We supply fairs, markets and building sites, where people need to wash their hands in warm water and there is no plumbing.
We want a free-standing heated hand washing sink on wheels, with its own fresh and used water tanks, soap and paper towels.

1. Volume is 2,000 a year. Works cost should stay under 400 US dollars each, with tooling spread over the first 6,000.
2. One fill must deliver at least 55 L. The used water side must take everything from a brim-full fill.
3. A brim-full tank at 20 °C must reach about 40 °C within an hour, from one ordinary 110 V, 15 A outlet (NEMA 5-15) with ground fault protection. Running out of water must not harm the heater.
4. Users must get water without touching anything by hand, also when the stand is unplugged. Each operation gives at least 50 ml. A control worked by foot needs at most 150 N and survives an adult standing on it (700 N).
5. The basin rim is 850 to 1,100 mm above the ground.
6. It holds at least 750 ml of liquid soap, and either folded towels of the standard 241 mm width or a roll up to 140 mm in diameter.
7. One person must be able to wheel it with the used water aboard and empty it without lifting, into a drain or a standard 3/4 inch garden hose. The used water side must open for rinsing.
8. Empty mass is at most 25 kg. For our vans it must be no more than 1,750 mm high, 550 mm wide and 650 mm deep.
9. It must stay standing on ground that slopes by 10 degrees, full or empty.
10. It works outdoors. Rain and splashed water must not reach live parts.

**Design reasoning**

**What the water decides**

Water outweighs everything else. A 55 L fill is 55 kg, against at most 25 kg for the stand, and during the day it moves from one tank to the other. Both tanks must therefore sit low, and the used water must stay below the basin's outlet to drain by gravity. The other load cases are 700 N on a pedal, the full stand rolling on two wheels, and warm water pressing on large flat walls.

**Two tall tanks, back to back**

Stacking the tanks under a basin is possible. On the permitted 550 x 650 mm plan, 55 L is only 154 mm high. But that layout also needs a cabinet, a separate basin and a post for soap and towels, and the cost aim counts against those large pieces.

I make the tanks the structure instead. The front body is pedestal, fresh tank and basin in one, with its rim at 992 mm. Inside, the pedestal's plan is about 0.08 m², so, before cut-outs, 55 L needs some 690 mm of height, which fits below the basin floor at 788 mm. The rear body takes the used water below that level. Above it, the same body rises to 1,575 mm as a backboard for the dispensers, with a hand hole at the top.

**Moulding bodies this large**

Both tanks are rotationally moulded HDPE with 4.5 mm walls. Blow moulding is faster, but 2,000 a year is about eight a day. Every extra 60,000 dollars of tooling adds 10 dollars to each of the first 6,000 stands. Rotational moulding asks for an even wall, outside edges of at least R6 and room for powder between facing walls. Brass inserts go into blind moulded sockets, so no screw pierces a water wall. The fresh tank's threaded ports are separate pieces, spin-welded to it.

Flat walls bulge. Three tapered tunnels, 62 mm across at the front, tie the rear tank's front to its back. A 16 mm deep recess gives the fresh tank's back room to swell.

**Joining two bodies that shrink differently**

Two 45 degree horns on the fresh tank hang in sockets of the rear tank, and two M6 bolts hold the top. Horn and bolt are 930 mm apart. With 0.5% scatter in shrinkage, each tank varies by 4.65 mm and a pair by 9.3 mm. Plain holes would not line up, so the bolts pass through upright slots that allow 9.5 mm either way. That is a close fit, so the scatter has to be measured on the first mouldings. Each bolt clamps a steel sleeve onto its insert's flange, so the preload does not rest on polyethylene that creeps. The slot's closed lower end stops the tank from lifting 23 mm, at which its horns would clear their lips.

**Water by foot**

A sensor tap with an electric pump would need a battery when the stand is unplugged. I use a bought foot pump with a 58 mm bore and 22.5 mm stroke: 2,642 mm² x 22.5 mm = 59 ml. Lifting water one metre takes 10 kPa x 2,642 mm² = 26 N, which leaves most of the 150 N for the return spring and flow. The pump stands on a 3 mm aluminium plate that lies on the ground, so a standing adult loads the ground and not the tank.

**Heating from one outlet**

Heating on demand loses. Warming 50 ml by 20 K takes 4.2 kJ, or 2.5 s at the outlet's full 1,650 W, for every stroke, and it gives nothing when unplugged. So the tank itself is heated, by a bought 1,400 W element that draws 12.7 A.

The suction tube's mouth is 95 mm above the ground and the element's top is at 73.5 mm, so on level ground pumping cannot uncover the element. Draining can, so a float switch stands above it. The float's reed carries only 0.5 A and therefore works a relay. A thermostat opens at 43 °C.

The mould needs the electrical pocket open to the ground, so a separate box of flame-retardant PP closes off the live parts. The cover presses a foam gasket on the box, with an 8 mm wide gap at the lowest point to let leaks run out.

**Soap and towels**

A 14 mm bore with a 10 mm stroke gives 1.5 ml of soap. The cup is 120 mm deep inside, with a radius that grows from 45 to 52 mm, and holds about 880 ml. It lifts off its wall bracket for cleaning. The towel box is 257 mm wide inside. Folded towels leave by a slot in its floor, or a roll sits on a PVC spindle. The housings are injection moulded PP.

**Rolling and emptying**

The wheels run in wells inside the stand's width and hang 1 mm off the ground until it is tipped. With a brim-full fill aboard, an estimated 73 L, the stand weighs 95 kg, or 468 N a wheel. The axle's groove begins to support it 25 mm from the wheel's middle, behind a rounded edge, so the 12 mm steel axle bends to 69 MPa, a fifth of C45's yield of about 340 MPa.

The emptying hose leaves near the floor and is stored upright, with its capped end at 1,225 mm, above the water. Unclipped and lowered, it drains the tank. It ends in a 3/4 inch garden hose thread. A bought 4 inch hatch opens the tank for rinsing.

**Bought parts**

Pump, wheels, hatch, heater, controls, cord, hoses, fittings, O-rings, grommets and fasteners are bought, and their seats follow standard sizes.

**Order of assembly**

1. Drill the tanks, set the inserts, weld the bushes and test for leaks.
2. Fit the outlet, hose and wheels to the rear tank.
3. Fit the spout, basin hose, pump, heater, float switch and junction box to the fresh tank.
4. Slide the fresh tank down at 45 degrees, with its horns into the rear tank's sockets. The basin hose enters its grommet along the same line. Fit both bolts.
5. Wire up and close the electrical cover.
6. Fit the hatch, plugs and dispensers, then test earth, leaks, dose and temperature.

**Check against the brief**

1. Cost: not costed; parts, labour and tooling must be priced before release. Rotational moulds, tanks that serve as structure, and bought mechanisms serve it.
2. Delivery: an estimated 62 L of 65.8 L, to be confirmed on the first tank. Used water: missed when filled to the brim. The rear tank holds an estimated 67 L as moulded, but the swollen fresh tank takes 70 to 73 L, and up to about 2 L then stands in the basin. The fresh tank needs tunnels like the rear one's and must shrink to 61 L when swollen: 55 L, the 3.8 L that the pump leaves, and 2 L for scatter in moulding and swelling.
3. Heating: missed. 65.8 L x 4.19 x 20 K / 1.4 kW = 66 minutes before losses, and the swollen tank takes longer. A larger element would leave the outlet little margin. With the smaller tank, an hour gives 1.4 kW x 3,600 s / (61 L x 4.19) = 19.7 K, of which some 6 kg of wetted wall and 70 W lost to the air take about 2 K. That leaves about 38 °C; it has to be measured and may call for insulation, which wins back 1 K at most. The buyer must be asked whether that passes as about 40 °C. Current, 12.7 A of 15 A, and ground fault plug: met. Low water cut-off is to be tested.
4. Hands-free water without power: met. Stroke: met, 59 ml. Pedal force is to be tested, and so is 700 N, above all the plate screws' pressure.
5. Rim: met, 992 mm.
6. Soap: met, 880 ml. Towels: met, 257 mm wide, with room for a 155 mm roll.
7. Hose thread and hatch: met. Wheeling and emptying by one person are to be tested.
8. Mass: met as drawn, 22.4 kg of 25 kg; the new tunnels and longer heel have yet to be added. Size: met, 1,575 x 457 x 574 mm.
9. Slope: missed with the rear tank full. It rocks back onto its wheels at an estimated 9 degrees; empty, it stands to about 13. The rear tank's heel and wheels must move back, by an amount to be worked out; 76 mm of depth are free, but tipping it to roll gets harder. Tipping forward with the fresh tank full is still to be worked out.
10. Rain and splashes: to be tested. The weep gap means the box is not proof against standing in water. The serial plate, on the basin's back wall in the user's view, therefore forbids use in standing water. The lowest live part is 48 mm above the ground; test the box in a 30 mm puddle.

Weak spots, all still open:
- The fresh tank's flat front bulges by an estimated 23 mm when full, and more when warm and aged. The new tunnels must tie this wall too. Measure it after 100 hours full at 43 °C.
- The soap bar needs about 27 N, more than the 22 N usual for accessible fittings. A dry seal may slow its return. It needs a softer spring and a seal that drags less.
- The spout's wall is only about 3 mm round its pipe thread. Its stress with the fitting tightened must be worked out.
- The axle and spindle snaps and the soap lid's catch are light and need a deeper bite.
- The basin has no strainer; one must be added to keep the hose clear.

The model that follows still lacks the smaller fresh tank and the longer heel. Where the tank's tunnels can pass the heater, the pump's arch and the delivery tube's channel has to be worked out, and so has a heel whose edges all take the R6 that the mould needs. Both hold up the release: the heel because people could be hurt, and the tank because its mould depends on it.

design.py (build123d, millimetres) builds the pieces and their assembly, and ends with product, the parts list, where each made piece names the folder of its shop programs. Its other words: bodies: what moves as one, the first standing still; joins: how the copies of a body hold; joints: a tree, each at 0 in the pose drawn; after: joints that move first; holds_by: the pair that keeps a setting, or hand, or load; flexible: thin and springy; stops: copies that meet at the end of a range; followers: pushed along until they touch; springs: their two ends; cables: drawn only; order: each copy with the way it comes from, and how far; show: about six seconds of the product at work; comes_out: pulls right out; slack: loose by nature, but captive; in_place: wound, tied or threaded where it sits; limbs: a latch, tab or flap that bends as part of its piece; yearly: how many are made in a year; spec: the ratings, loads, sizes and flows of such a product. Part 1 of 2:

FILE: design.py
"""Portable heated hand wash stand. The user stands at -x; the two tanks meet at x = 0."""
from functools import cache
from math import cos, radians, sin, sqrt, tan

from build123d import *

HEIGHT, WIDTH = 1575, 457
WALL = 4.5  # both tanks
EDGE = 6  # the least corner that tumbling powder fills
POOLING = 1.3  # the melt gathers in outside corners and rounds them so much more within
SKIN = 2.5  # injection mouldings
DRAFT = 0.6
SLOPE = tan(radians(DRAFT))
NPT_1, NPT_1_2, NPT_3_8 = (33.4, 2.209), (21.3, 1.814), (17.1, 1.411)  # 1, 1/2 and 3/8 inch pipe threads: diameter, pitch
NPSM_1 = (32.8, 2.209)  # 1 inch straight pipe thread
TAP_DRILL = {NPSM_1: 30.25, NPT_3_8: 15.25}  # the sockets are straight: NPSM, and NPSC, which seals on a tapered NPT end
GARDEN = (27, 2.209)  # 3/4 inch garden hose thread
PIPE, TUBE = 26.7, 9.53  # 3/4 inch pipe, 3/8 inch tube
PIPE_HOLE, TUBE_HOLE, RIVET_HOLE, SCREW_HOLE = 32, 16, 4.9, 5.5
BUSH_HOLE, BUSH_T, BUSH_L = {NPSM_1: 37.5, NPT_1_2: 25.5}, 4, 12  # spin-welded threaded bushes
M5_INSERT, M6_INSERT = (5, 10, 6), (6, 12, 8)  # thread, length, outside; heat-set in moulded blind sockets, so that no wall is pierced
SLANT = Vector(-1, 0, 1).normalized()  # the fresh tank slides home along its hooks and its drain hose
GAUGE = 0.8  # serial plate and clip

# Grey tank
HEEL = 162
GREY_SIDE = [(0, 0), (HEEL, 0), (228, 228 - HEEL), (235, 1284, 25), (47, 1472, 25), (47, 1600), (0, 1600)]
SHOULDER_Z = 1490
HAND_HOLE = (73, 1497, 1540, 1549)  # half width, sill, height at the sides and in the middle
KNEE = Vector(14, 0, 790)  # the basin's outlet turns down here
RECESS = (65, 85, 870)  # room for the basin hose: half width, depth, top
SWELL = (110, 16, (50, 960))  # a shallow recess, into which the full fresh tank swells: half width, depth, from and to
INLET = Plane(KNEE - SLANT * 62, (0, 1, 0), SLANT)
GROOVE_X, GROOVE_HALF = 172, 40  # stores the emptying hose
OUTLET_X, OUTLET_Z, OUTLET_ROOF, CLIP_Z, CLIP_PITCH = 120, 34, (170, 260), 1150, 16
HOSE_OFF, HOSE_JOG, HOSE_D, HOSE_BORE = 28, (125, 215), 31, 25.4  # emptying hose
ELBOW_X, HOSE_X, HOSE_Z = OUTLET_X + HOSE_OFF, GROOVE_X + HOSE_OFF, (OUTLET_Z + 20, 1200)
BEAD_D, BEAD_R = 27.5, 4  # the elbow's round bead squeezes its grommet by 27% as it passes
TUNNELS, TUNNEL_D, TUNNEL_DRAFT = (120, 320, 540), 64, 4  # from the front to the groove: they tie the two walls against bulging
HATCH, HATCH_HOLE, HATCH_PCD = Plane((112, 0, 1407), (0, 1, 0), (1, 0, 1)), 112.2, 130  # 4 inch hatch
WHEEL_D, WHEEL_W, TRACK = 100, 36, 300
AXLE_X, AXLE_Z, AXLE_D, AXLE_L, AXLE_CHAMFER, AXLE_LIP = 193, 51, 12, TRACK + WHEEL_W - 1, 1, 9
HOOK_Y, HOOK_HALF, HOOK_Z, HOOK_REACH = 160, 25, (130, 180), 46  # the foot of the fresh tank hangs on these
HOOK_PLAY, HOOK_LIP = (0.5, 3), 20  # on the bearing face and elsewhere; width of the socket's lip
BOLT_Y, BOLT_Z, WASHER_T = 126, 1036, 2
SLEEVE_D, INSERT_FLANGE = 10, (11, 1.5)  # each bolt clamps a steel sleeve onto its insert's flange: diameter, thickness
BOLT_PLAY = (1.25, 9.5)  # of the sleeve in its slot, to either side and up or down: each tank's shrinkage scatters by 0.5%

# Fresh tank
HALF, FRONT_X, FRONT_HALF, CORNER_X = 225, -202, 116, -158
RIM_Z, LEDGE_Z, BOSS_Z, BACK_X = 992, 1047, 1133, -50
BOWL_R, RIM_W = 331, 24
BOWL_OUT = [(0, 764), (263, 764, 15), (BOWL_R, 845, 30), (BOWL_R, RIM_Z), (0, RIM_Z)]
BOWL_IN = [(0, 770), (218, 770), (300, 883, 40), (BOWL_R - RIM_W + 3, LEDGE_Z + 1), (0, LEDGE_Z + 1)]
BOWL_FLOOR, SUMP = [(0, 0), (400, 40), (400, 300), (0, 300)], (-40, 0, KNEE.Z - 2)  # a cone that falls to the outlet
NICHE_Y, NICHE_Z = (95, 158), (1003, 1012)
NICHE_X = -18  # leaves room for the powder behind it
ARCH = (76, 135, 187, -92)  # half width, springing, crown, back wall
DRAIN_X, DRAIN_Y, DRAIN_Z, DRAIN_NICHE = -162, 109, 40, (137, 78)
NOTCH, NOTCH_W = [(10, 335), (-30, 357), (-30, 397), (10, 423)], 45
CHANNEL_X, CHANNEL_HALF = -22, (46, 31)  # carries the delivery tube; at its foot and its top
WASTE_D, WASTE_L, WASTE_BOSS = 27, 53, (56, 17)  # the basin's outlet ends in a gutter in its floor; the boss behind it
WASTE = Plane((CHANNEL_X, 0, KNEE.Z), z_dir=(1, 0, 0))
FILL_X, FILL_Y = -29, 194
COVER_Y, RIM_Y, COVER_H = -205, -205.3, 188  # the tank's face, the cover's rim
COVER_SCREWS = [(x, z) for x in (-142, -16) for z in (19, 169)]
COVER_PLAY, HEAD_WELL = 1, 12.5  # each screw may lie so far either way along its slot, and its head has room for it
POCKET_X, POCKET_Y, POCKET_TOP, STEP_TILT = (-126, -32), -135, 172, 8  # electrical pocket, open to the ground, and the step that sheds rain above it
BOX_X, BOX_Y, BOX_Z, BOX_R = (-122.5, -35.5), (COVER_Y - SKIN, POCKET_Y - 3), (17, 168), 8  # the junction box in it: mouth, flange and back
GASKET_T, GASKET_SQUEEZE, GASKET_EDGE, GASKET_HOLE = 5, 1.7, 11, 11.5
SEAL_RIB = (4, 2)  # presses on the gasket: distance from the mouth, thickness
WEEP_W = 8  # a gap in the rib at the box's lowest point: leaks and condensate run out behind the cover's rim to the ground
HEATER_X, HEATER_Z, FLOAT_Z, STEM_THERMOSTAT = -66, 64, 124, (6, 180)
SERIAL_Y, SERIAL_Z, SERIAL_W, SERIAL_H, SERIAL_PITCH = -116, 943, 50, 76, 60

# Foot pump: 58 bore x 22.5 stroke = 59 ml
PUMP_X, PUMP_BORE, PUMP_STROKE = -178, 58, 22.5
PORT_X, PORT_Y, PORT_Z, TUBE_X = PUMP_X + 54, 20, 20, CHANNEL_X / 2  # where the tubes bottom and rise
PICK_UP = (-37.5, 95)  # the suction tube rises behind the element into the warm water
PUMP_FEET = [(x, y) for x in (-28, 28) for y in (-49, 49)]
PLATE_T, PLATE_X, PLATE_HALF, PLATE_NOSE = 3, (-238, -212, -82), 124, 79
PEG_HOLES, PEG_D = [(-228, y) for y in (-74, 74)], 5
PLATE_SCREWS = [(-140, y) for y in (-105, 105)]

# Spout, plugs, cover, controls
SPOUT_Z, SPOUT_L, SPOUT_HALF, SHANK_D, SHANK_L, NOZZLE_X = 1108, 79, 25.5, 23.5, 26, -65
SPOUT_RIVETS, SPACER_D = [(y, -9) for y in (-16.5, 16.5)], 8
SOCKET_TAP, WATERWAY_Z, NOZZLE_W = 22, 3.5, 7.6
PLUG_D, PLUG_FLANGE, PLUG_L, PLUG_H, RELIEF, RELIEF_D, PLUG_CHAMFER = 44, 4.5, 15, 22, 4, 29.8, 1.5
PORT_RING, PORT_GROOVE = (33, 2.5), (17.1, 20.6, 2)  # the O-ring is stretched into its groove: inner and outer radius, depth
TAIL_L, TAIL_BAR, TAIL_W, TAIL_T, TAIL_SEAT = 70, 42, 4, 1.5, 4  # keeps a loosened plug captive
DRAIN_HEAD = 27
DRAIN_TAP, DRAIN_HOLE, DRAIN_L = 18.5, 26, 7
SCOOP_X, SCOOP_Z, SCOOP_W, SCOOP_D = -62, (51, 130), 49, 30
CORD_D, CORD_HOLE, CORD_IN, CORD_Y, CORD_TILT = 10, 16.25, 12, -262, 23
MOUNT_X, MOUNT_Z, MOUNT_W, MOUNT_H, MOUNT_R, MOUNT_T, MOUNT_BOSS = -104.5, 92, 32, 132, 6, 1.5, 10  # thermostat plate
MOUNT_SCREWS, EARTH_STUD, STUD_HOLE = [(0, 58), (7, -59)], Vector(9, -28, 1), 3
CONTROLS = [(Pos(0, 24) * Rot(Z=90), 43.7, 2), (Pos(-7, -28) * Rot(Z=90), 44, 2)]  # relay, fuse holder: place, pitch and thickness of the ears

# Towel dispenser, about the middle of its lower rear edge
TOWEL_AT, HOOD_HALF, TRAY_HALF, TRAY_H, TRAY_WALL = (0, -63, 1213), 138, 131.5, 227, 3
HOOD_CENTRE = (20, -20)
HOOD_ROWS = [(0, 203, 3, 35), (15, 205, 4, 33), (30, 219, 6, 30), (45, 238, 8, 26), (60, 254, 10, 21), (75, 266, 12, 15), (90, 273, 13, 9)]  # angle, reach, crown, corner
HOOD_EDGE = [(-125, 0), (-58, 16, 14), (-58, 49, 8), (-38, 69, 25), (-38, 119, 8), (-23, 146), (-1, 131)]
TAB_TOP, TAB_RISE, PIVOT, HOOD_OPEN = 234, 1.5, (-78, 28), 80
TAB_ROOT, TAB_HOLLOW, TAB_FLARE = 186, 222, 8  # below its root each tab springs, and flares so that a fingertip gets under it
STOP_RIB, LATCH_X, LATCH_Z, LATCH_LIP, LATCH_PLAY = (-115, 98), -5, (149.5, 152), 2.8, 0.3
TOWEL_SLOT = (210, 36)  # folded towels leave here
PIVOT_HOLE, PIVOT_BUSH_L = SPACER_D + 0.4, 3  # the hood turns on bushes that its rivets clamp
PIVOT_Y = HOOD_HALF - SLOPE * PIVOT[1] + (PIVOT_BUSH_L - SKIN) / 2
SPINDLE, SPINDLE_D, SPINDLE_WALL, SPINDLE_L = (-80, 93), 16, 3, 2 * TRAY_HALF + 4
NECK_D, NECK_L, NECK_SNAP = 13, 4.7, 0.15  # its shoulders stand between the tray's sides
TRAY_RIVETS = [(y, z) for y in (-95, 95) for z in (40, 195)]

# Soap dispenser, about the middle of its lower rear edge: 14 bore x 10 stroke = 1.5 ml
SOAP_AT = (0, 162, 1154)
CUP_FOOT, CUP_TOP, CUP_FLOOR, CUP_H = (-61.5, 47), (-67, 54), 27.5, 150  # centre and radius
BRACKET_X, BRACKET_H, RIDGE_X, RIDGE_HALF = -43, 137, -12.6, 27
RAIL_Y, RAIL_Z = (11, 13.8, 21), (100, 134)  # the cup's two rails slide into the bracket's ridge
CATCH_X, CATCH_HALF, CATCH_TOP, CATCH_HOOK = (-8.4, -5.4), 10.6, 158, 1.8  # pressed back, the tab between them frees the cup
BRACKET_RIVETS = [(-36, 115), (36, 115), (36, 25)]
BAR_X, BAR_HALF, BAR_Z, SOAP_Z, SOAP_STROKE = -121, 26, (3, 27), 15, 10
SOAP_BORE, SOAP_MOUTH, SOAP_END, SOAP_STOP, VALVE_X, VALVE = 14, -104, -48, -88, -56, 7
PISTON_X, PISTON_L, STEM_D, STEM_L, SPIGOT = SOAP_STOP + 1.45, 9, 6, 23, (9.8, 3)
STOP_SEAT = 1.3  # under the stop screw's head: the longest screw of its standard still clears the stem
SEAL_GROOVE, SEAL_D = (3, 5.7), 10.4
SOAP_SPRING = (1, 12, 12, 60)  # wire, outside, coils, free length
SPRING_X = PISTON_X + PISTON_L
SOCKET_X = SOAP_STOP - 2.45 - SOAP_STROKE
LID_SKIRT, LID_LUG, LID_LUG_AT, LID_TURN = 11, 1.3, (90, 110), 90
LID_TRACK, LID_STOPS = (20, 155), ((75, 90), (20, 25))  # angles on the cup's rim
LID_FINGER, LID_SLIT, LID_NUB = (50, 76), 2, (71.7, 5, 1)  # a spring finger in the skirt clicks over the first stop; its nub's angle, radius and lift

X, Y, Z = Vector(1, 0, 0), Vector(0, 1, 0), Vector(0, 0, 1)
SIDES = (-1, 1)
CUT, KEEP = Mode.SUBTRACT, Mode.INTERSECT


def outline(points):
    """A face through points; a third number rounds that corner."""
    with BuildSketch() as sketch:
        Polygon(*[p[:2] for p in points], align=None)
        for u, v, *radius in points:
            if radius:
                fillet(sketch.vertices().sort_by_distance((u, v, 0))[0], radius[0])
    return sketch.sketch


def prism(axis, shape, start, end, taper=0):
    """A sketch or list of points, in (y, z), (x, z) or (x, y), extruded along axis."""
    plane = {"x": Plane.YZ.offset(start), "y": Plane.XZ.offset(-start), "z": Plane.XY.offset(start)}[axis]
    face = (plane * (outline(shape) if isinstance(shape, list) else shape)).face()
    way = {"x": X, "y": Y, "z": Z}[axis] * (end - start)
    face = face if face.normal_at().dot(way) > 0 else -face
    return Solid.extrude_taper(face, way, taper) if taper else Solid.extrude(face, way)


def turned(points):
    """An outline of (radius, z) revolved about z."""
    with BuildPart() as body:
        revolve(Plane.XZ * outline(points), Axis.Z)
    return body.part


def block(x, y, z):
    return Solid.make_box(*(abs(b - a) for a, b in (x, y, z)), Plane((min(x), min(y), min(z))))


def rod(at, way, d, length, draft=0):
    plane = Plane(at, z_dir=way)
    return Solid.make_cone(d / 2, d / 2 - length * tan(radians(draft)), length, plane) if draft else Solid.make_cylinder(d / 2, length, plane)


def on(point, way, across=None):
    """The place whose z points along way."""
    return Location(Plane(point, x_dir=across, z_dir=way))


def hexagon(flats, start, end):
    with BuildSketch() as sketch:
        RegularPolygon(flats / 2, 6, major_radius=False, rotation=30)
    return prism("z", sketch.sketch, start, end)


def mirrored(points):
    return points + [(-p[0], *p[1:]) for p in reversed(points)]


def arched(half, sill, side, crown, corner):
    """A window with an arched top."""
    with BuildSketch() as sketch:
        with BuildLine():
            Polyline((-half, side), (-half, sill), (half, sill), (half, side))
            ThreePointArc((half, side), (0, crown), (-half, side))
        make_face()
        fillet(sketch.vertices().filter_by(lambda v: v.Y > 0), corner)
    return sketch.sketch


def sharp(part, hollow=False):
    """The edges at which two faces meet at an angle, or only the hollow ones."""
    faces = {}
    for face in part.faces():
        for edge in face.edges():
            faces.setdefault(edge, []).append(face)
    turns = {e: f[0].normal_at(e @ 0.5) - f[1].normal_at(e @ 0.5) for e, f in faces.items() if len(f) == 2}
    return ShapeList(e for e, turn in turns.items() if turn.length > 0.1 and (not hollow or any(part.is_inside(e @ 0.5 + turn.normalized() * s / 2) for s in SIDES)))


@cache
def coved(blank):
    return fillet(sharp(blank.solid(), hollow=True), EDGE)


def rounded(blank, outside=EDGE):
    """The inside corners first, then the outside ones, which run on round them."""
    return fillet(sharp(coved(blank)), outside)


def pin(at, way, size, grow):
    """The domed pin that moulds an insert's socket, or with grow the skin that forms round it."""
    r = size[2] / 2 + grow
    root = [(r + 4, 0), (r + 4, grow), (r, grow, 3)] if grow else [(r, 0)]
    return on(at, way) * turned([(0, 0), *root, (r, size[1] + r + 0.5, r - 0.2), (0, size[1] + r + 0.5)])


def moulded_shape(blank, cores):
    return rounded(blank) - cores(0)


def rotomoulded(blank, cores, holes):
    """The skin that forms in the mould, then drilled."""
    body, room = moulded_shape(blank, cores), offset(rounded(blank, EDGE + POOLING), -WALL) - cores(WALL)
    with BuildPart() as tank:
        add(body)
        add(room, mode=CUT)
        add([rod(Vector(at) - Vector(way).normalized(), way, d, depth + 1) for at, way, d, depth in holes], mode=CUT)
    return tank.part


def pipe_socket(size, depth, tapped):
    """Below z = 0: the bore as it is moulded, or drilled and tapped."""
    d, pitch = size
    r, floor = TAP_DRILL[size] / 2, -depth - 1.55 * pitch
    wall = [(d / 2, 0), (d / 2, -depth), (r, -depth)] if tapped else [(r - 0.2, 0)]
    foot = r if tapped else r - 0.2 + floor * SLOPE
    return turned([(0, 0), *wall, (foot, floor), (0, floor - foot / tan(radians(59)))])


def hook(y, socket=False):
    """A horn on the fresh tank's back, or its socket in the grey tank, whose lip lies under it."""
    (low, high), (face, play) = HOOK_Z, HOOK_PLAY if socket else (0, 0)
    low, high, reach = low - face, high + 2 * play, HOOK_REACH + play
    root = [(0, low - HOOK_LIP), (HOOK_LIP, low - HOOK_LIP, 15)] if socket else [(0, low)]
    over = reach + (high - low) / 2
    return prism("y", [(0, high), *root, (reach, low - reach), (over, high - over)], y - HOOK_HALF - play, y + HOOK_HALF + play)


# ---- Grey tank
HATCH_RIVETS = [HATCH * place for place in PolarLocations(HATCH_PCD / 2, 4, 45)]
TANK_INSERTS = [(0, s * BOLT_Y, BOLT_Z) for s in SIDES]
DISPENSER_RIVETS = [Vector(at) + Vector(0, y, z) for at, spots in ((TOWEL_AT, TRAY_RIVETS), (SOAP_AT, BRACKET_RIVETS)) for y, z in spots]
CLIP_RIVETS = [(GROOVE_X, 0, CLIP_Z + s * CLIP_PITCH / 2) for s in SIDES]
GREY_HOLES = [  # place, way, diameter, depth
    (HATCH.origin, -HATCH.z_dir, HATCH_HOLE, 8), (INLET.origin, -INLET.z_dir, PIPE_HOLE, 8), ((OUTLET_X, 0, OUTLET_Z), -X, PIPE_HOLE, 8),
    *[(place.position, -HATCH.z_dir, RIVET_HOLE, 8) for place in HATCH_RIVETS], *[(at, X, RIVET_HOLE, 8) for at in DISPENSER_RIVETS],
    *[(at, -X, RIVET_HOLE, 8) for at in CLIP_RIVETS]]


def axle_seat():
    """A groove in the heel whose round lips snap over the axle."""
    r, deep = AXLE_D / 2 + 0.1, (HEEL - AXLE_X + AXLE_Z) / sqrt(2)
    u = deep - AXLE_LIP
    v = sqrt((r + AXLE_LIP) ** 2 - u**2)
    with BuildSketch() as seat, Locations(Pos(AXLE_X, AXLE_Z) * Rot(Z=-45)):
        Polygon((0, 0), (u, -v), (deep + 1, -v), (deep + 1, v), (u, v), align=None)
        Circle(r)
        with Locations((u, v), (u, -v)):
            Circle(AXLE_LIP, mode=CUT)
    return prism("y", seat.sketch, -TRACK / 2, TRACK / 2)


@cache
def grey_blank():
    half, depth, top = RECESS
    groove = prism("z", [(u, v) for v, u in mirrored([(GROOVE_HALF - 6, OUTLET_X), (GROOVE_HALF, 250)])], -1, HEIGHT)
    groove &= prism("y", [(OUTLET_X, -1), (OUTLET_X, OUTLET_ROOF[0], 40), (GROOVE_X, OUTLET_ROOF[1], 40), (GROOVE_X, HEIGHT), (250, HEIGHT), (250, -1)], -WIDTH, WIDTH)
    with BuildPart() as body:
        add(prism("y", GREY_SIDE, -WIDTH, WIDTH))
        add(prism("x", arched(WIDTH / 2, 0, SHOULDER_Z, HEIGHT, 20), -1, WIDTH), mode=KEEP)
        add([axle_seat(), prism("x", arched(*HAND_HOLE, 10), -1, 100)], mode=CUT)
        add(prism("z", [(u, v) for v, u in mirrored([(half, -1), (half - 4, depth)])], 0, top).split(INLET), mode=CUT)
        add(block((0, SWELL[1]), (-SWELL[0], SWELL[0]), SWELL[2]), mode=CUT)
        add([groove, *[rod((0, 0, z), X, TUNNEL_D, GROOVE_X + 1, TUNNEL_DRAFT) for z in TUNNELS]], mode=CUT)
        for s in SIDES:
            add(hook(s * HOOK_Y, socket=True), mode=CUT)
            add(block((AXLE_X - 58, 250), (s * (TRACK - WHEEL_W - 2) / 2, s * (TRACK + WHEEL_W + 2) / 2), (-1, AXLE_Z + 58)), mode=CUT)
    return body.part


def grey_cores(grow):
    return [pin(at, X, M6_INSERT, grow) + rod(at, X, *INSERT_FLANGE) for at in TANK_INSERTS]


def make_grey_tank():
    return rotomoulded(grey_blank(), grey_cores, GREY_HOLES)


# ---- Fresh tank
BUSHES = [((FILL_X, FILL_Y, LEDGE_Z), Z, NPSM_1), ((HEATER_X, POCKET_Y, HEATER_Z), -Y, NPSM_1), ((HEATER_X, POCKET_Y, FLOAT_Z), -Y, NPT_1_2)]
SERIAL_RIVETS = [(BACK_X, SERIAL_Y, SERIAL_Z + s * SERIAL_PITCH / 2) for s in SIDES]
INSERTS = [*[((x, COVER_Y, z), -Y) for x, z in COVER_SCREWS], *[((x, y, PLATE_T), -Z) for x, y in PLATE_SCREWS]]
FRESH_HOLES = [  # place, way, diameter, depth
    *[(at, -way, BUSH_HOLE[size], 10) for at, way, size in BUSHES], ((DRAIN_X, DRAIN_Y, DRAIN_Z), X, DRAIN_HOLE, 6), ((ARCH[3], PORT_Y, PORT_Z), X, TUBE_HOLE, 6),
    *[(at, X, RIVET_HOLE, 6) for at in SERIAL_RIVETS], ((CHANNEL_X, 0, SPOUT_Z - 40), -X, 2, 6)]  # the last is the vent


def basin():
    with BuildPart() as dish:
        add(turned(BOWL_IN))
        add(Pos(SUMP) * turned(BOWL_FLOOR), mode=KEEP)
        fillet(sharp(dish.part).filter_by(lambda e: e.center().Z < RIM_Z), 25)
    with BuildPart() as bowl:
        add(prism("x", mirrored([(HALF - RIM_W - 8, 760), (HALF - RIM_W + 2, LEDGE_Z + 1)]), -400, BACK_X + 4))
        fillet(bowl.edges().group_by(Axis.X)[-1].filter_by(lambda e: abs(e.center().Y) > 1), 52)
        add(block((-400, BACK_X), (-HALF, HALF), (0, HEIGHT)), mode=KEEP)
        add(dish.part, mode=KEEP)
    return bowl.part


def channel():
    return prism("x", mirrored([(CHANNEL_HALF[0], -1), (CHANNEL_HALF[1], BOSS_Z + 1)]), CHANNEL_X, 9)

@cache
def fresh_blank():
    half, springing, crown, back = ARCH
    inner, outer = NICHE_Y
    with BuildPart() as body:
        add(turned(BOWL_OUT))
        add(block((-BOWL_R - 1, 0), (-HALF, HALF), (0, HEIGHT)), mode=KEEP)
        add(prism("z", [(u, v) for v, u in mirrored([(HALF, 0), (HALF, CORNER_X), (FRONT_HALF, FRONT_X)])], 0, 900))  # pedestal
        add(block((BACK_X, 0), (-HALF, HALF), (900, LEDGE_Z)))
        add(prism("z", [(0, outer), (0, HALF), (2 * FILL_X, HALF), (2 * FILL_X, outer)], 900, LEDGE_Z))  # post under the fill plug
        add(prism("x", mirrored([(inner, 900), (inner, LEDGE_Z + 9), (45, BOSS_Z, 10)]), BACK_X, 0))  # spout boss
        add([basin(), channel(), on(WASTE.origin, -X) * turned([(0, 0), (WASTE_D / 2, 0), (WASTE_D / 2 - 1.5, WASTE_L, WASTE_D / 2 - 3), (0, WASTE_L)])], mode=CUT)
        add(prism("x", arched(half, -1, springing, crown, 15), FRONT_X - 9, back), mode=CUT)
        add(block((back - 1, 0), (-PORT_Y - 11, 11 - PORT_Y), (-1, PORT_Z + 18)), mode=CUT)  # tunnel for the delivery tube
        add(prism("z", [(FRONT_X - 1, 0), (DRAIN_X, 0), (DRAIN_X, DRAIN_NICHE[0]), (FRONT_X - 1, DRAIN_NICHE[0] + 10)], -1, DRAIN_NICHE[1]), mode=CUT)
        add(prism("x", [(-HALF, -1), (COVER_Y, -1), (COVER_Y, COVER_H + 1 + (COVER_Y + HALF) * tan(radians(STEP_TILT))), (-HALF, COVER_H + 1)], FRONT_X, 9), mode=CUT)
        add(prism("y", [*[(x, -1) for x in POCKET_X], *[(x, POCKET_TOP, BOX_R + 4) for x in POCKET_X[::-1]]], -HALF, POCKET_Y), mode=CUT)
        add(prism("y", [(-BOWL_R, -1), (-BOWL_R, PLATE_T), (back + 14, PLATE_T), (back + 34, -1)], -WIDTH, WIDTH), mode=CUT)  # room for the pump plate
        for s in SIDES:
            add(hook(s * HOOK_Y))
            add(prism("y", NOTCH, s * (HALF - NOTCH_W), s * WIDTH), mode=CUT)
            add(prism("y", [(BACK_X, NICHE_Z[0]), (NICHE_X, NICHE_Z[1]), (NICHE_X, HEIGHT), (BACK_X, HEIGHT)], s * inner, s * outer), mode=CUT)
    return body.part


def spout_passage(grow):
    """One moulded opening through the boss for the spout's shank and both spacers."""
    with BuildSketch() as opening:
        Circle(SHANK_D / 2 + 0.25 + grow)
        for spot in SPOUT_RIVETS:
            SlotCenterPoint(Vector(spot) / 2, spot, SPACER_D + 0.4 + 2 * grow)
    core = prism("x", opening.sketch, BACK_X, CHANNEL_X)
    if grow:  # its skin blends into both walls
        core = core.fuse(*[block(span, (-30, 30), (-23, 22)) for span in ((BACK_X, BACK_X + grow), (CHANNEL_X - grow, CHANNEL_X))])
        core = fillet(sharp(core, hollow=True), EDGE + POOLING - WALL)
    return Pos(Z=SPOUT_Z) * core


def bolt_slot(y, grow):
    """Its lower end keeps the tank down in its hooks; its top is open, as a bridge would leave the powder no room."""
    (aside, along), blend = BOLT_PLAY, EDGE + POOLING - WALL
    half, deep = SLEEVE_D / 2 + aside + grow, LEDGE_Z - BOLT_Z + along
    with BuildSketch() as slot:
        SlotCenterToCenter(2 * deep, 2 * half, rotation=90)
    core = prism("x", slot.sketch, NICHE_X, 0)
    if grow:  # its skin blends into both walls and the top
        wide = half + blend + 0.5
        walls = block((NICHE_X, 0), (-wide, wide), (-deep - wide, deep + wide)) - block((NICHE_X + grow, -grow), (-wide, wide), (-deep - wide, -grow))
        core = fillet(sharp(core.fuse(walls), hollow=True), blend)
    return Pos(0, y, LEDGE_Z) * core


def fresh_cores(grow):
    return [*[pin(at, -way, M5_INSERT, grow) for at, way in INSERTS], *[bolt_slot(s * BOLT_Y, grow) for s in SIDES], spout_passage(grow)]


def make_fresh_tank():
    return rotomoulded(fresh_blank(), fresh_cores, FRESH_HOLES)


def make_pump_plate():
    nose, shoulder, back = PLATE_X
    with BuildPart() as plate:
        add(prism("z", [(u, v, 3) for v, u in mirrored([(PLATE_HALF, back), (PLATE_HALF, shoulder), (PLATE_NOSE, nose)])], 0, PLATE_T))
        with Locations(*PEG_HOLES):
            Hole(PEG_D / 2)
        for x, y, d, sink in PLATE_SINKS:
            with Locations(Plane((x, y, 0), z_dir=-Z)):
                CounterSinkHole(d / 2, sink / 2, counter_sink_angle=90)
    return plate.part


PLATE_SINKS = [(PUMP_X + x, y, RIVET_HOLE, 8.8) for x, y in PUMP_FEET] + [(x, y, SCREW_HOLE, 10.4) for x, y in PLATE_SCREWS]
STUDS = [(place * Pos(s * pitch / 2, 0, ear)).position for place, pitch, ear in CONTROLS for s in SIDES] + [EARTH_STUD]
MOUNT_HOLES = [*[(u, v, 4.5) for u, v in MOUNT_SCREWS], *[(at.X, at.Y, STUD_HOLE) for at in STUDS]]
SERIAL_HOLES = [(0, s * SERIAL_PITCH / 2, RIVET_HOLE) for s in SIDES]


def flat_plate(width, height, thickness, holes, corner=3):
    with BuildPart() as plate:
        with BuildSketch():
            RectangleRounded(width, height, corner)
            for u, v, d in holes:
                with Locations((u, v)):
                    Circle(d / 2, mode=CUT)
        extrude(amount=thickness)
    return plate.part


def make_serial_plate():
    return flat_plate(SERIAL_W, SERIAL_H, GAUGE, SERIAL_HOLES)


def make_thermostat_plate():
    return flat_plate(MOUNT_W, MOUNT_H, MOUNT_T, MOUNT_HOLES, MOUNT_R)


def make_axle():
    with BuildPart() as axle:
        Cylinder(AXLE_D / 2, AXLE_L)
        chamfer(axle.edges().filter_by(GeomType.CIRCLE), AXLE_CHAMFER)
    return axle.part


# ---- Spout, about its inlet axis on the face of the boss
def spout_body(inset):
    with BuildPart() as body:
        with BuildSketch() as plan:
            add(outline([(u, v, 13 - inset) if u < -9 else (u, v) for v, u in mirrored([(SPOUT_HALF - inset, 9), (15 - inset, inset - SPOUT_L)])]))
        add(prism("z", plan.sketch, -19 - inset, 30, 2))
        with BuildSketch() as side:
            with BuildLine():
                ThreePointArc((9, 22 - inset), (-38, 19 - inset), (-SPOUT_L - 1, 7 - inset))
                Polyline((-SPOUT_L - 1, 7 - inset), (-SPOUT_L - 1, -30), (9, -30), (9, 22 - inset))
            make_face()
        add(prism("y", side.sketch, -30, 30), mode=KEEP)
        fillet(sharp(body.part).filter_by(lambda e: e.center().Z > 3 and e.center().X < 0), 5 - inset)
        add(prism("y", [(-inset * 1.2, -30), (-inset * 1.4, 30), (-99, 30), (-99, -30)], -30, 30), mode=KEEP)
    return body.part


SPOUT_UNDERSIDE = [(-99, -10), (-19, -10, 4), (-13, -18, 3), (1, -18), (1, -40), (-99, -40)]


def spout_cores(grow=0):
    """The waterway, and the pocket that thins the wall above it."""
    pocket = prism("x", mirrored([(3.7 + grow, SHANK_D / 2 + 0.15 - grow), (3.7 + grow, 30)]), 1, NOZZLE_X + 18 - grow, DRAFT)
    return [rod((SHANK_L, 0, WATERWAY_Z), -X, 8 + 2 * grow, SHANK_L - NOZZLE_X - 11, DRAFT), pocket & Pos(X=6) * spout_body(SKIN - grow)]


def nozzle(width, start, end):
    with BuildSketch() as slot, Locations((NOZZLE_X + 6, 0)):
        SlotCenterToCenter(12, width)
    return prism("z", slot.sketch, start, end, DRAFT)


def make_spout(drilled=True):
    with BuildPart() as spout:
        add(spout_body(0))
        add(spout_body(SKIN), mode=CUT)
        add(prism("x", mirrored([(5.7, WATERWAY_Z - 6, 5.5), (6, 30)]), NOZZLE_X, -1) & spout_body(1))
        add(nozzle(NOZZLE_W + 5.2, 30, -11) & spout_body(1))
        add(prism("y", SPOUT_UNDERSIDE, -30, 30), mode=CUT)
        add(rod((0, 0, 0), X, SHANK_D, SHANK_L, DRAFT))
        add([*spout_cores(), nozzle(NOZZLE_W, -11, 30) & spout_body(SKIN), on((SHANK_L, 0, 0), X) * pipe_socket(NPT_3_8, SOCKET_TAP, drilled)], mode=CUT)  # 3/8 NPSC
        if drilled:
            add([rod((1, y, z), -X, RIVET_HOLE, 5) for y, z in SPOUT_RIVETS], mode=CUT)
    return spout.part


# ---- Fill and drain plugs, about the seat
TAIL = [(TAIL_W / 2, TAIL_SEAT), (TAIL_W / 2, TAIL_W - TAIL_L, 1), (TAIL_BAR / 2, TAIL_W - TAIL_L, 1), (TAIL_BAR / 2, -TAIL_L, 1)]


def tail_slot():
    return block((-TAIL_W / 2, TAIL_W / 2), (-TAIL_T / 2, TAIL_T / 2), (-PLUG_L, TAIL_SEAT - PLUG_L))


def make_plug_tail():
    """Its bar goes endwise through the port, and then lies across it."""
    with BuildPart() as tail:
        extrude(outline(mirrored(TAIL)), TAIL_T, dir=Z)
    return tail.part


def make_wing_plug(threaded=True):
    r, flange, (inner, outer, deep) = NPSM_1[0] / 2, PLUG_D / 2, PORT_GROOVE
    blank = [(inner, 0), (r + 0.4, -PLUG_L)]
    thread = [(inner, 0), (RELIEF_D / 2, 0), (RELIEF_D / 2, -RELIEF), (r, -RELIEF), (r, PLUG_CHAMFER - PLUG_L), (r - PLUG_CHAMFER, -PLUG_L)]  # 1 inch NPSM
    with BuildPart() as plug:
        add(turned([(0, 6 - PLUG_L), (3.5, 6 - PLUG_L, 1), (4, 3 - PLUG_L), (12, 3 - PLUG_L, 1.5), (12.5, 6.5, 1), (15.5, 6.5, 1), (18, PLUG_FLANGE), (flange - 0.05, PLUG_FLANGE, 1),
                    (flange, 0), (outer, 0), (outer, deep), (inner, deep), *(thread if threaded else blank), (0, -PLUG_L)]))
        add(tail_slot(), mode=CUT)
        with BuildSketch(Plane.XY.offset(3)), GridLocations(0, 34, 1, 2):
            RectangleRounded(6, 9, 2)
        extrude(amount=PLUG_H - 3, taper=1)
        fillet(plug.edges().group_by(Axis.Z)[-1], 1.2)
    return plug.part


def make_drain_body(tapped=True):
    pilot, end = DRAIN_HOLE / 2, -DRAIN_HEAD - DRAIN_L
    with BuildPart() as body:
        add(turned([(10.5, 0), (PLUG_D / 2, 0), (PLUG_D / 2, -3), (19.7, -3, 1), (19.4, -DRAIN_HEAD), (pilot, -DRAIN_HEAD), (pilot - 0.1, end), (10.1, end)]))
        add(pipe_socket(NPSM_1, DRAIN_TAP, tapped), mode=CUT)  # 1 inch NPSM
    return body.part


# ---- Junction box and electrical cover
BOX_PORTS = [(at, BUSH_HOLE[size] + 6.5) for at, way, size in BUSHES[1:]]  # grommets in its back grip the flanges of both bushes
CORD_SEAT = Plane((SCOOP_X, CORD_IN - HALF, SCOOP_Z[1] - CORD_IN * tan(radians(CORD_TILT))), X, (0, -tan(radians(CORD_TILT)), -1))


def cover_body(inset):
    lean = (FRONT_X - CORNER_X) / (HALF - FRONT_HALF)
    corner = CORNER_X + inset * (sqrt(1 + lean**2) + lean)
    with BuildPart() as body:
        add(prism("z", [(9, RIM_Y), (corner + lean * (HALF + RIM_Y - inset), RIM_Y), (corner, inset - HALF, 20 - inset), (9, inset - HALF)], 0, COVER_H))
        add(prism("y", [(FRONT_X, inset + 0.5), (-inset - 0.5, inset + 0.5), (-inset - 0.5, COVER_H - inset), (FRONT_X, COVER_H - inset)], RIM_Y, -HALF - 1, 1), mode=KEEP)
    return body.part


def scoop(grow):
    """The hollow under whose sloping roof the cord leaves."""
    low, high = SCOOP_Z
    with BuildPart() as body:
        add(prism("y", [(SCOOP_X + u, v, *[r + grow for r in round_]) for u, v, *round_ in mirrored([(13 + grow, low - grow, 13), (SCOOP_W / 2 + grow, high + 4)])], -HALF - 1, COVER_Y + 9, 2))
        add(prism("x", [(-HALF - 9, low - 9), (-HALF + grow, low - 9), (-HALF + grow + 0.5, low), (-HALF + SCOOP_D + grow, high + 4), (-HALF - 9, high + 4)], FRONT_X, 0), mode=KEEP)
        split(bisect_by=CORD_SEAT.offset(-grow))
    return body.part


def cover_relief():
    """Clears the rounded step of the tank."""
    return block((FRONT_X, 9), (COVER_Y - EDGE, 0), (COVER_H + 1 - EDGE, COVER_H + 1))


def box_outline(grow):
    return [(BOX_X[i] + SIDES[i] * grow, BOX_Z[k] + SIDES[k] * grow, BOX_R + grow) for i, k in ((0, 0), (1, 0), (1, 1), (0, 1))]


def box_body(grow):
    with BuildPart() as body:
        add(prism("y", box_outline(grow), BOX_Y[0], BOX_Y[1] - SKIN + grow, 1))
        fillet(body.edges().group_by(Axis.Y)[-1], 1.5 + grow)
    return body.part


def screw_slots(width, start, end, taper=0):
    """Each points at the screw opposite, so that all four go in however far the tank has shrunk."""
    slots = []
    for spot, opposite in zip(COVER_SCREWS, reversed(COVER_SCREWS)):
        with BuildSketch() as slot:
            SlotCenterPoint(spot, Vector(spot) + (Vector(opposite) - Vector(spot)).normalized() * COVER_PLAY, width)
        slots.append(prism("y", slot.sketch, start, end, taper))
    return slots


def make_junction_box():
    """Flame-retardant, and shut by the cover: all that is live lies in it."""
    face, floor = BOX_Y[0], BOX_Y[1] - SKIN
    bosses = [(MOUNT_X + u, floor - MOUNT_BOSS, MOUNT_Z + v) for u, v in MOUNT_SCREWS]
    with BuildPart() as box:
        add([box_body(SKIN), prism("y", gasket_outline(), face, COVER_Y)])
        add(box_body(0), mode=CUT)
        add([rod(at, Y, 8.4, MOUNT_BOSS, -1) for at in bosses])
        add([rod(at, Y, 3.2, MOUNT_BOSS) for at in bosses], mode=CUT)
        add([*[rod(at, -Y, d + 5, 9) for at, d in BOX_PORTS], *screw_slots(SCREW_HOLE, face, COVER_Y)], mode=CUT)
    return box.part


def make_electrical_cover(drilled=True):
    (away, thick), tip = SEAL_RIB, BOX_Y[0] - GASKET_T + GASKET_SQUEEZE
    rib = prism("y", box_outline(away + thick / 2), 1 - HALF, tip, DRAFT) - prism("y", box_outline(away - thick / 2), 1 - HALF, tip, -DRAFT)
    weep = Pos(X=sum(BOX_X) / 2) * prism("y", mirrored([(WEEP_W / 2, 0), (WEEP_W / 2, BOX_Z[0])]), tip, -HALF, DRAFT)
    with BuildPart() as cover:
        add(cover_body(0))
        add([cover_body(SKIN), cover_relief()], mode=CUT)
        add(scoop(SKIN) & block((FRONT_X, 0), (1 - HALF, 0), (0, COVER_H)))
        add(rib - weep)
        for x, z in COVER_SCREWS:
            add([rod((x, 1.5 - HALF, z), Y, HEAD_WELL + 4, 6, 1), rod((x, 5 - HALF, z), Y, 11, HALF + BOX_Y[0] - 5, 1)])
            add(rod((x, -HALF, z), Y, HEAD_WELL, 5, 1), mode=CUT)
        add([scoop(0), *screw_slots(5.9, -HALF, COVER_Y, DRAFT)], mode=CUT)
        if drilled:
            add(rod(CORD_SEAT.origin + CORD_SEAT.z_dir, -CORD_SEAT.z_dir, CORD_HOLE, 5), mode=CUT)
    return cover.part


def gasket_outline():
    (left, low), (right, high) = min(COVER_SCREWS), max(COVER_SCREWS)
    return [(x + s * GASKET_EDGE, z + t * GASKET_EDGE, GASKET_EDGE) for x, s, z, t in ((left, -1, low, -1), (right, 1, low, -1), (right, 1, high, 1), (left, -1, high, 1))]


def make_cover_gasket():
    """Closed-cell EPDM sponge; the cover's bosses locate it and limit its squeeze."""
    with BuildPart() as gasket:
        with BuildSketch():
            add(outline(gasket_outline()))
            add(outline(box_outline(0)), mode=CUT)
            with Locations(*COVER_SCREWS):
                Circle(GASKET_HOLE / 2, mode=CUT)
        extrude(amount=GASKET_T)
    return gasket.part


# ---- Towel dispenser
def hood_side(z):
    return HOOD_HALF - SLOPE * z


@cache
def hood_body(inset):
    """Sections that fan out from a line behind the lower rear edge."""
    x, z = HOOD_CENTRE
    sections = []
    for angle, reach, crown, corner in HOOD_ROWS:
        way, r = Vector(-cos(radians(angle)), 0, sin(radians(angle))), reach - inset
        root, tip = (hood_side(z + at * way.Z) - inset for at in (10, r))
        with BuildSketch() as section:
            with BuildLine():
                Polyline((r, tip), (10, root), (10, -root), (r, -tip))
                ThreePointArc((r, -tip), (r + crown, 0), (r, tip))
            make_face()
            fillet(section.vertices().group_by(Axis.X)[-1], corner - inset)
        sections.append(Plane((x, 0, z), way, way.cross(Y)) * section.face())
    with BuildPart() as body:
        loft(sections)
    return body.part


def hood_cutaway():
    """What the sides leave open."""
    return prism("y", [(HOOD_EDGE[0][0], -9), *HOOD_EDGE, (40, HOOD_EDGE[-1][1]), (40, -9)], -200, 200)


def tab_slit():
    x, z = HOOD_EDGE[-2]
    return prism("y", [(x, z - 5), (x, TAB_ROOT), (x - 1.5, TAB_ROOT), (x - 1.5, z - 5)], -200, 200)  # lets each finger tab spring


def tab_side(z):
    return hood_side(z) + TAB_RISE + max(TAB_ROOT - z, 0) * tan(radians(TAB_FLARE))


def side_layer(shape, s, inner, outer):
    """An outline in (x, z), between two depths under the face of a finger tab."""
    levels = (99, TAB_ROOT, TAB_TOP)
    layer = [(s * (tab_side(z) - depth), z) for depth, heights in ((inner, levels), (outer, levels[::-1])) for z in heights]
    return prism("x", layer, -99, 9) & prism("y", shape, -200, 200)


def make_towel_hood():
    notch_x, back = HOOD_EDGE[-2][0], HOOD_EDGE[-1][0]
    rib_x, rib_z = STOP_RIB
    inner, lip = hood_side(0) - SKIN, LATCH_Z[1] + 2
    hollow = [(notch_x, 99), (notch_x, TAB_ROOT), (notch_x + SKIN, TAB_ROOT), (notch_x + SKIN, TAB_HOLLOW), (0, TAB_HOLLOW), (0, 99)]
    with BuildPart() as hood:
        add(hood_body(0))
        add(hood_body(SKIN), mode=CUT)
        for s in SIDES:
            add(side_layer([(notch_x, 99), (notch_x, TAB_TOP, 10), (0, TAB_TOP), (0, 99)], s, SKIN, 0))  # finger tab
            add(side_layer(hollow, s, 20, SKIN), mode=CUT)
            add(side_layer([(LATCH_X, 99), (LATCH_X, lip), (0, lip), (0, 99)], s, SKIN + LATCH_LIP, 1))  # latch lip
            rib = prism("x", [(s * (inner - 12), rib_z), (s * inner, rib_z), (s * inner, 250), (s * (inner - 14), 250)], rib_x - 9, rib_x + 9)
            rib &= prism("y", [(rib_x, rib_z), (rib_x + 1.5, 250), (rib_x - SKIN - 1.5, 250), (rib_x - SKIN, rib_z)], -200, 200)
            add(rib & hood_body(SKIN / 2))  # stop rib
        add(block((-300, back), (-200, 200), (0, 300)), mode=KEEP)
        add([hood_cutaway(), tab_slit(), rod((PIVOT[0], -200, PIVOT[1]), Y, PIVOT_HOLE, 400)], mode=CUT)
    return hood.part


def opened(x, z):
    """Where a point of the hood lies when it is open."""
    arm = Vector(x - PIVOT[0], z - PIVOT[1]).rotate(Axis.Z, HOOD_OPEN)
    return PIVOT[0] + arm.X, PIVOT[1] + arm.Y

def tray_room():
    half, flare = TRAY_HALF - TRAY_WALL, 170 * SLOPE
    with BuildPart() as room:
        for x, grow in ((-SKIN, 0), (-SKIN - 170, flare)):
            with BuildSketch(Plane.YZ.offset(x)):
                add(outline(mirrored([(half + grow, TRAY_WALL - grow), (half + grow, 300)])))
        loft()
    return room.part


def make_towel_tray():
    nose, high = opened(STOP_RIB[0] + 4, STOP_RIB[1])  # the stop ribs land on the front edge
    (x, z), (low, top), throat = SPINDLE, LATCH_Z, NECK_D / 2 - NECK_SNAP
    catch, tip = LATCH_X - 0.1, tab_side(LATCH_Z[1]) - SKIN - LATCH_PLAY
    with BuildPart() as tray:
        add(prism("y", [(0, 0), (nose - high / tan(radians(HOOD_OPEN)), 0), (nose, high), (-129, 59, 20), (-100, 85, 8), (-97, 109, 8), (-30, 207, 20), (-SKIN, TRAY_H), (0, TRAY_H)], -TRAY_HALF, TRAY_HALF))
        add(tray_room(), mode=CUT)
        for s in SIDES:
            add(rod((PIVOT[0], s * TRAY_HALF, PIVOT[1]), s * Y, 12, PIVOT_Y - PIVOT_BUSH_L - TRAY_HALF, 2))
            barb = prism("z", [(catch, s * TRAY_HALF), (catch, s * tip), (catch - 3, s * tip), (catch - 22, s * TRAY_HALF)], low, top)
            add(barb & prism("y", [(catch, low), (catch, top), (catch - 30, top), (catch - 30, low)], s * TRAY_HALF, s * tip, DRAFT))  # latch barb
        add([rod((PIVOT[0], -200, PIVOT[1]), Y, RIVET_HOLE, 400), rod((x, -200, z), Y, NECK_D + 0.2, 400)], mode=CUT)
        add(prism("y", [(x + u, z + v) for u, v in mirrored([(throat, 0), (throat, 6), (throat + 4, 70)])], -200, 200), mode=CUT)
        with BuildSketch(), Locations((-75, 0)):
            SlotOverall(*TOWEL_SLOT, rotation=90)
        extrude(amount=TRAY_WALL, mode=CUT)
        add([rod((0, y, z), -X, RIVET_HOLE, SKIN) for y, z in TRAY_RIVETS], mode=CUT)
    return tray.part


def make_spindle():
    with BuildPart() as spindle:
        Cylinder(NECK_D / 2, SPINDLE_L)
        Cylinder(SPINDLE_D / 2, SPINDLE_L - 2 * NECK_L)
        Hole(SPINDLE_D / 2 - SPINDLE_WALL)
    return spindle.part


# ---- Soap dispenser
def cup_body(inset, low):
    (x0, r0), (x1, r1) = CUP_FOOT, CUP_TOP
    with BuildPart() as body:
        for x, r, z in ((x0, r0, low), (x1, r1, CUP_H)):
            with BuildSketch(Plane((x, 0, z))):
                Circle(r - inset)
        loft()
    return body.part


def sector(radii, angles, heights):
    """A lug on the soap cup's rim or in its lid, and its twin opposite."""
    with BuildPart() as lugs:
        for half_turn in (0, 180):
            revolve(Rot(Z=angles[0] + half_turn) * (Plane.XZ * outline([(radii[i], heights[k]) for i, k in ((0, 0), (1, 0), (1, 1), (0, 1))])), Axis.Z, angles[1] - angles[0])
    return lugs.part


SOAP_WINDOW = ((BAR_X - 60, SOAP_STOP - 4), (-BAR_HALF - 0.4, BAR_HALF + 0.4), (-60, CUP_FLOOR))


def soap_bore():
    lead_in = rod((SOAP_MOUTH, 0, SOAP_Z), X, SOAP_BORE + 1.4, 3, 15)
    return rod((SOAP_MOUTH - 1, 0, SOAP_Z), X, SOAP_BORE, SOAP_END - SOAP_MOUTH + 1) + lead_in - rod((SOAP_END, 0, SOAP_Z), -X, *SPIGOT, 5)


def make_soap_cup():
    (foot_x, foot_r), (top_x, top_r), floor = CUP_FOOT, CUP_TOP, CUP_FLOOR + SKIN
    r, (low, high), (inner, outer, toe) = SOAP_BORE / 2 + 2.3, RAIL_Z, RAIL_Y
    face, lug = RIDGE_X + SKIN + 0.2, CATCH_X[0] - 0.3
    with BuildPart() as cup:
        add([cup_body(0, CUP_FLOOR), rod((foot_x, 0, CUP_FLOOR), -Z, 2 * foot_r, CUP_FLOOR, DRAFT)])
        add([cup_body(2.2, floor), rod((foot_x, 0, 0), Z, 2 * foot_r - 4.4, CUP_FLOOR, DRAFT), block(*SOAP_WINDOW)], mode=CUT)
        add(rod((SOAP_WINDOW[0][1], 0, SOAP_Z), -X, 2 * r, SOAP_WINDOW[0][1] - SOAP_MOUTH, DRAFT))  # pump barrel
        barrel = prism("x", mirrored([(r, SOAP_Z - r - 0.1, r - 0.2), (r + 0.3, floor - 1)]), SOAP_WINDOW[0][1], 0)
        add(barrel & prism("y", [(-99, 0), (SOAP_END + 2.2, 0), (SOAP_END + 2.6, floor), (-99, floor)], -30, 30))
        add([rod((VALVE_X, 0, 0), Z, VALVE + 4.4, 10, -DRAFT), rod((SOAP_STOP, 0, STOP_SEAT), Z, 6.5, 6, -DRAFT)])
        trough = prism("z", [(u, v, 2) for v, u in mirrored([(7.3, SOAP_STOP - 1), (7.3, SOAP_END + 0.2)])], floor + 1, floor - 6, 2)
        add(trough - rod((VALVE_X, 0, floor + 1), -Z, VALVE + 3.2, 9, -2), mode=CUT)
        add([soap_bore(), rod((VALVE_X, 0, 0), Z, 4, floor), rod((VALVE_X, 0, 0), Z, VALVE, VALVE), rod((VALVE_X, 0, floor), -Z, VALVE, VALVE),
             rod((SOAP_STOP, 0, 0), Z, 2.3, SOAP_Z)], mode=CUT)
        for s in SIDES:
            rail = [(RIDGE_X - 6, inner), (face + 2.6, inner), (face + 2.6, toe), (face, toe), (face, outer), (RIDGE_X - 6, outer)]
            add(prism("z", [(u, s * v) for u, v in rail], high, low, DRAFT) - cup_body(1, floor))
        add(prism("x", mirrored([(0.8, low), (1, high)]), RIDGE_X - 3, lug) & prism("y", [(lug, high), (lug, high - 2), (lug - 6, high - 16), (lug - 6, high)], -9, 9) - cup_body(1, floor))  # lug under the catch
        for angles, z in ((LID_TRACK, 3), *[(stop, 7) for stop in LID_STOPS]):
            add(Pos(top_x, 0, CUP_H) * sector((top_r - 1.5, top_r + LID_LUG), angles, (-z, 0)))
    return cup.part


LID_BORE = CUP_TOP[1] + LID_LUG + 0.3


def make_soap_lid():
    r, lug, end, (angle, nub, lift) = LID_BORE, LID_LUG_AT, LID_FINGER[1], LID_NUB
    with BuildPart() as lid:
        add(turned([(0, 6), (r - 6, 2.4), (r + 1.9, 2.4, 2), (r + 2.2, -LID_SKIRT), (r + 0.2, -LID_SKIRT), (r, 0.2), (r - 6, 0.2), (0, 3.8)]))
        add(sector((CUP_TOP[1] + 0.1, r), lug, (-3, 9)), mode=CUT)  # these windows vent the cup
        add(sector((CUP_TOP[1] + 0.1, r + 1), lug, (-5.5, -3.1)))
        add([sector((CUP_TOP[1] + 0.1, r + 3), *span) for span in ((LID_FINGER, (0, 9)), ((end, end + LID_SLIT), (-LID_SKIRT, 9)))], mode=CUT)
        with BuildSketch(Plane.XY.offset(-5.5)):
            with PolarLocations(CUP_TOP[1] + LID_LUG - lift + nub, 2, angle):
                Circle(nub)
            Circle(r + 1, mode=KEEP)
        extrude(amount=2.4)
        with BuildSketch(Plane.XY.offset(-LID_SKIRT)):
            for s in SIDES:
                with PolarLocations(r + 2.1, 4, s * 112, s * 16):  # grip ribs
                    Circle(0.9)
        extrude(amount=10, taper=DRAFT)
    return lid.part


def bracket_body(inset):
    with BuildPart() as body:
        for x, flare in ((-inset, 0), (BRACKET_X, 0.6)):
            with BuildSketch(Plane.YZ.offset(x)):
                add(outline(mirrored([(45 + flare - inset, -inset), (51.5 + flare - inset, BRACKET_H - 0.6 + flare - inset)])))
        loft()
    return body.part


def ridge(inset):
    return prism("z", [(u, v) for v, u in mirrored([(RIDGE_HALF - inset, inset), (RIDGE_HALF - 1 - inset, RIDGE_X + inset)])], -inset, BRACKET_H - 1 + inset)


def make_soap_bracket():
    (low, high), (front, back), half = RAIL_Z, CATCH_X, RAIL_Y[1]
    slot = mirrored([(half - 0.2, low), (half + 0.2, high), (half + 1.2, BRACKET_H + 1)])
    catch = [(back, low - 1), (back, CATCH_TOP, 1), (front, CATCH_TOP, 1), (front, high + 4.5), (front - CATCH_HOOK, high + 0.9), (front - CATCH_HOOK, high + 0.3), (front, high + 0.3), (front, low - 1)]
    with BuildPart() as bracket:
        add(bracket_body(0))
        add(bracket_body(SKIN), mode=CUT)
        add(ridge(0))
        add([ridge(SKIN), prism("x", slot, RIDGE_X - 5, 0), rod((CUP_TOP[0], 0, BRACKET_H - 5), Z, 2 * CUP_TOP[1] + 0.4, 9)], mode=CUT)
        add(prism("x", mirrored([(RIDGE_HALF, low - SKIN), (RIDGE_HALF, low)]), RIDGE_X + 1, -1, DRAFT) & ridge(1))  # the catch stands on this shelf
        add(prism("y", catch, -CATCH_HALF, CATCH_HALF))
        add([rod((0, y, z), -X, RIVET_HOLE, SKIN) for y, z in BRACKET_RIVETS], mode=CUT)
    return bracket.part


BAR_BACK = -94
BAR_SOCKET = ((SOCKET_X, 0, SOAP_Z), -X, STEM_D - 0.1, SOCKET_X - PISTON_X + STEM_L)  # grips the piston's stem


def bar_body(inset):
    low, high = BAR_Z
    with BuildPart() as body:
        add(prism("x", mirrored([(BAR_HALF - inset, low + inset, 3 - inset), (BAR_HALF - inset, high - inset, 3 - inset)]), BAR_BACK, BAR_X - 1, DRAFT))
        add(rod((BAR_X + 110, 0, 0), Z, 220 - 2 * inset, CUP_FLOOR), mode=KEEP)
    return body.part


def bar_notch():
    """Room for the barrel and the stop screw."""
    return prism("z", [(u, v) for v, u in mirrored([(12, BAR_BACK + 1), (11, BAR_BACK - 9)])], 0, CUP_FLOOR)


def make_push_bar(drilled=True):
    with BuildPart() as bar:
        add(bar_body(0))
        add(bar_body(1.8), mode=CUT)
        add(bar_notch(), mode=CUT)
        add(rod((SOCKET_X, 0, SOAP_Z), -X, SOAP_BORE - 0.6, SOCKET_X - BAR_X - 1, -DRAFT))
        for half, high in ((BAR_HALF, 0.9), (0.9, BAR_HALF)):  # ribs that meet the barrel at the end of the stroke
            add(prism("x", mirrored([(half, SOAP_Z - high), (half, SOAP_Z + high)]), BAR_X, SOAP_MOUTH - SOAP_STROKE, DRAFT) & bar_body(0.9))
        add(rod((SOCKET_X, 0, SOAP_Z), -X, STEM_D - 0.6, SOCKET_X - BAR_X - 2, 1), mode=CUT)
        if drilled:
            add(rod(*BAR_SOCKET), mode=CUT)
    return bar.part


def make_soap_piston():
    r, stem, (a, b), (spigot_d, spigot_l) = SOAP_BORE / 2 - 0.1, STEM_D / 2, SEAL_GROOVE, SPIGOT
    return turned([(0, -STEM_L), (stem - 0.5, -STEM_L), (stem, 0.5 - STEM_L), (stem, 0), (r, 0), (r, a), (SEAL_D / 2, a), (SEAL_D / 2, b), (r, b), (r, PISTON_L),
                   (spigot_d / 2, PISTON_L), (spigot_d / 2, PISTON_L + spigot_l), (0, PISTON_L + spigot_l)])


def ring(bore, outside, start, end):
    return turned([(bore / 2, start), (outside / 2, start), (outside / 2, end), (bore / 2, end)])


def make_soap_spring():
    wire, outside, *_ = SOAP_SPRING
    return ring(outside - 2 * wire, outside, 0, SOAP_END - SPRING_X)


# ---- Bought parts, to their outside sizes
def stack(*steps):
    """A turned part from (diameter, z) steps, solid to its axis."""
    return turned([(0, steps[0][1]), *[(d / 2, *rest) for d, *rest in steps], (0, steps[-1][1])])


def blind_rivet(grip, head=9.5):
    return stack((6.8, -grip - 3), (6.8, -grip), (4.8, -grip), (4.8, 0), (head, 0), (head, 0.6), (head / 2 + 1, 1.6)) - rod((0, 0, 0), Z, 2.6, 2)


def countersunk_rivet(grip):
    return stack((6.8, -grip - 3), (6.8, -grip), (4.8, -grip), (4.8, -2), (8.8, 0))


def crossed(screw, d, floor):
    """A screw with its cross recess."""
    return screw - [block((-u, u), (-v, v), (floor, d)) for u, v in ((d / 2, d / 10), (d / 10, d / 2))]


def pan_screw(d, length, head, tip):
    return crossed(stack((d - tip, -length), (d, tip - length), (d, 0), (1.9 * d, 0), (1.9 * d, 0.5 * head), (1.2 * d, head)), d, 0.45 * head)


def insert(thread, length, outside):
    return ring(thread, outside, -length, 0)
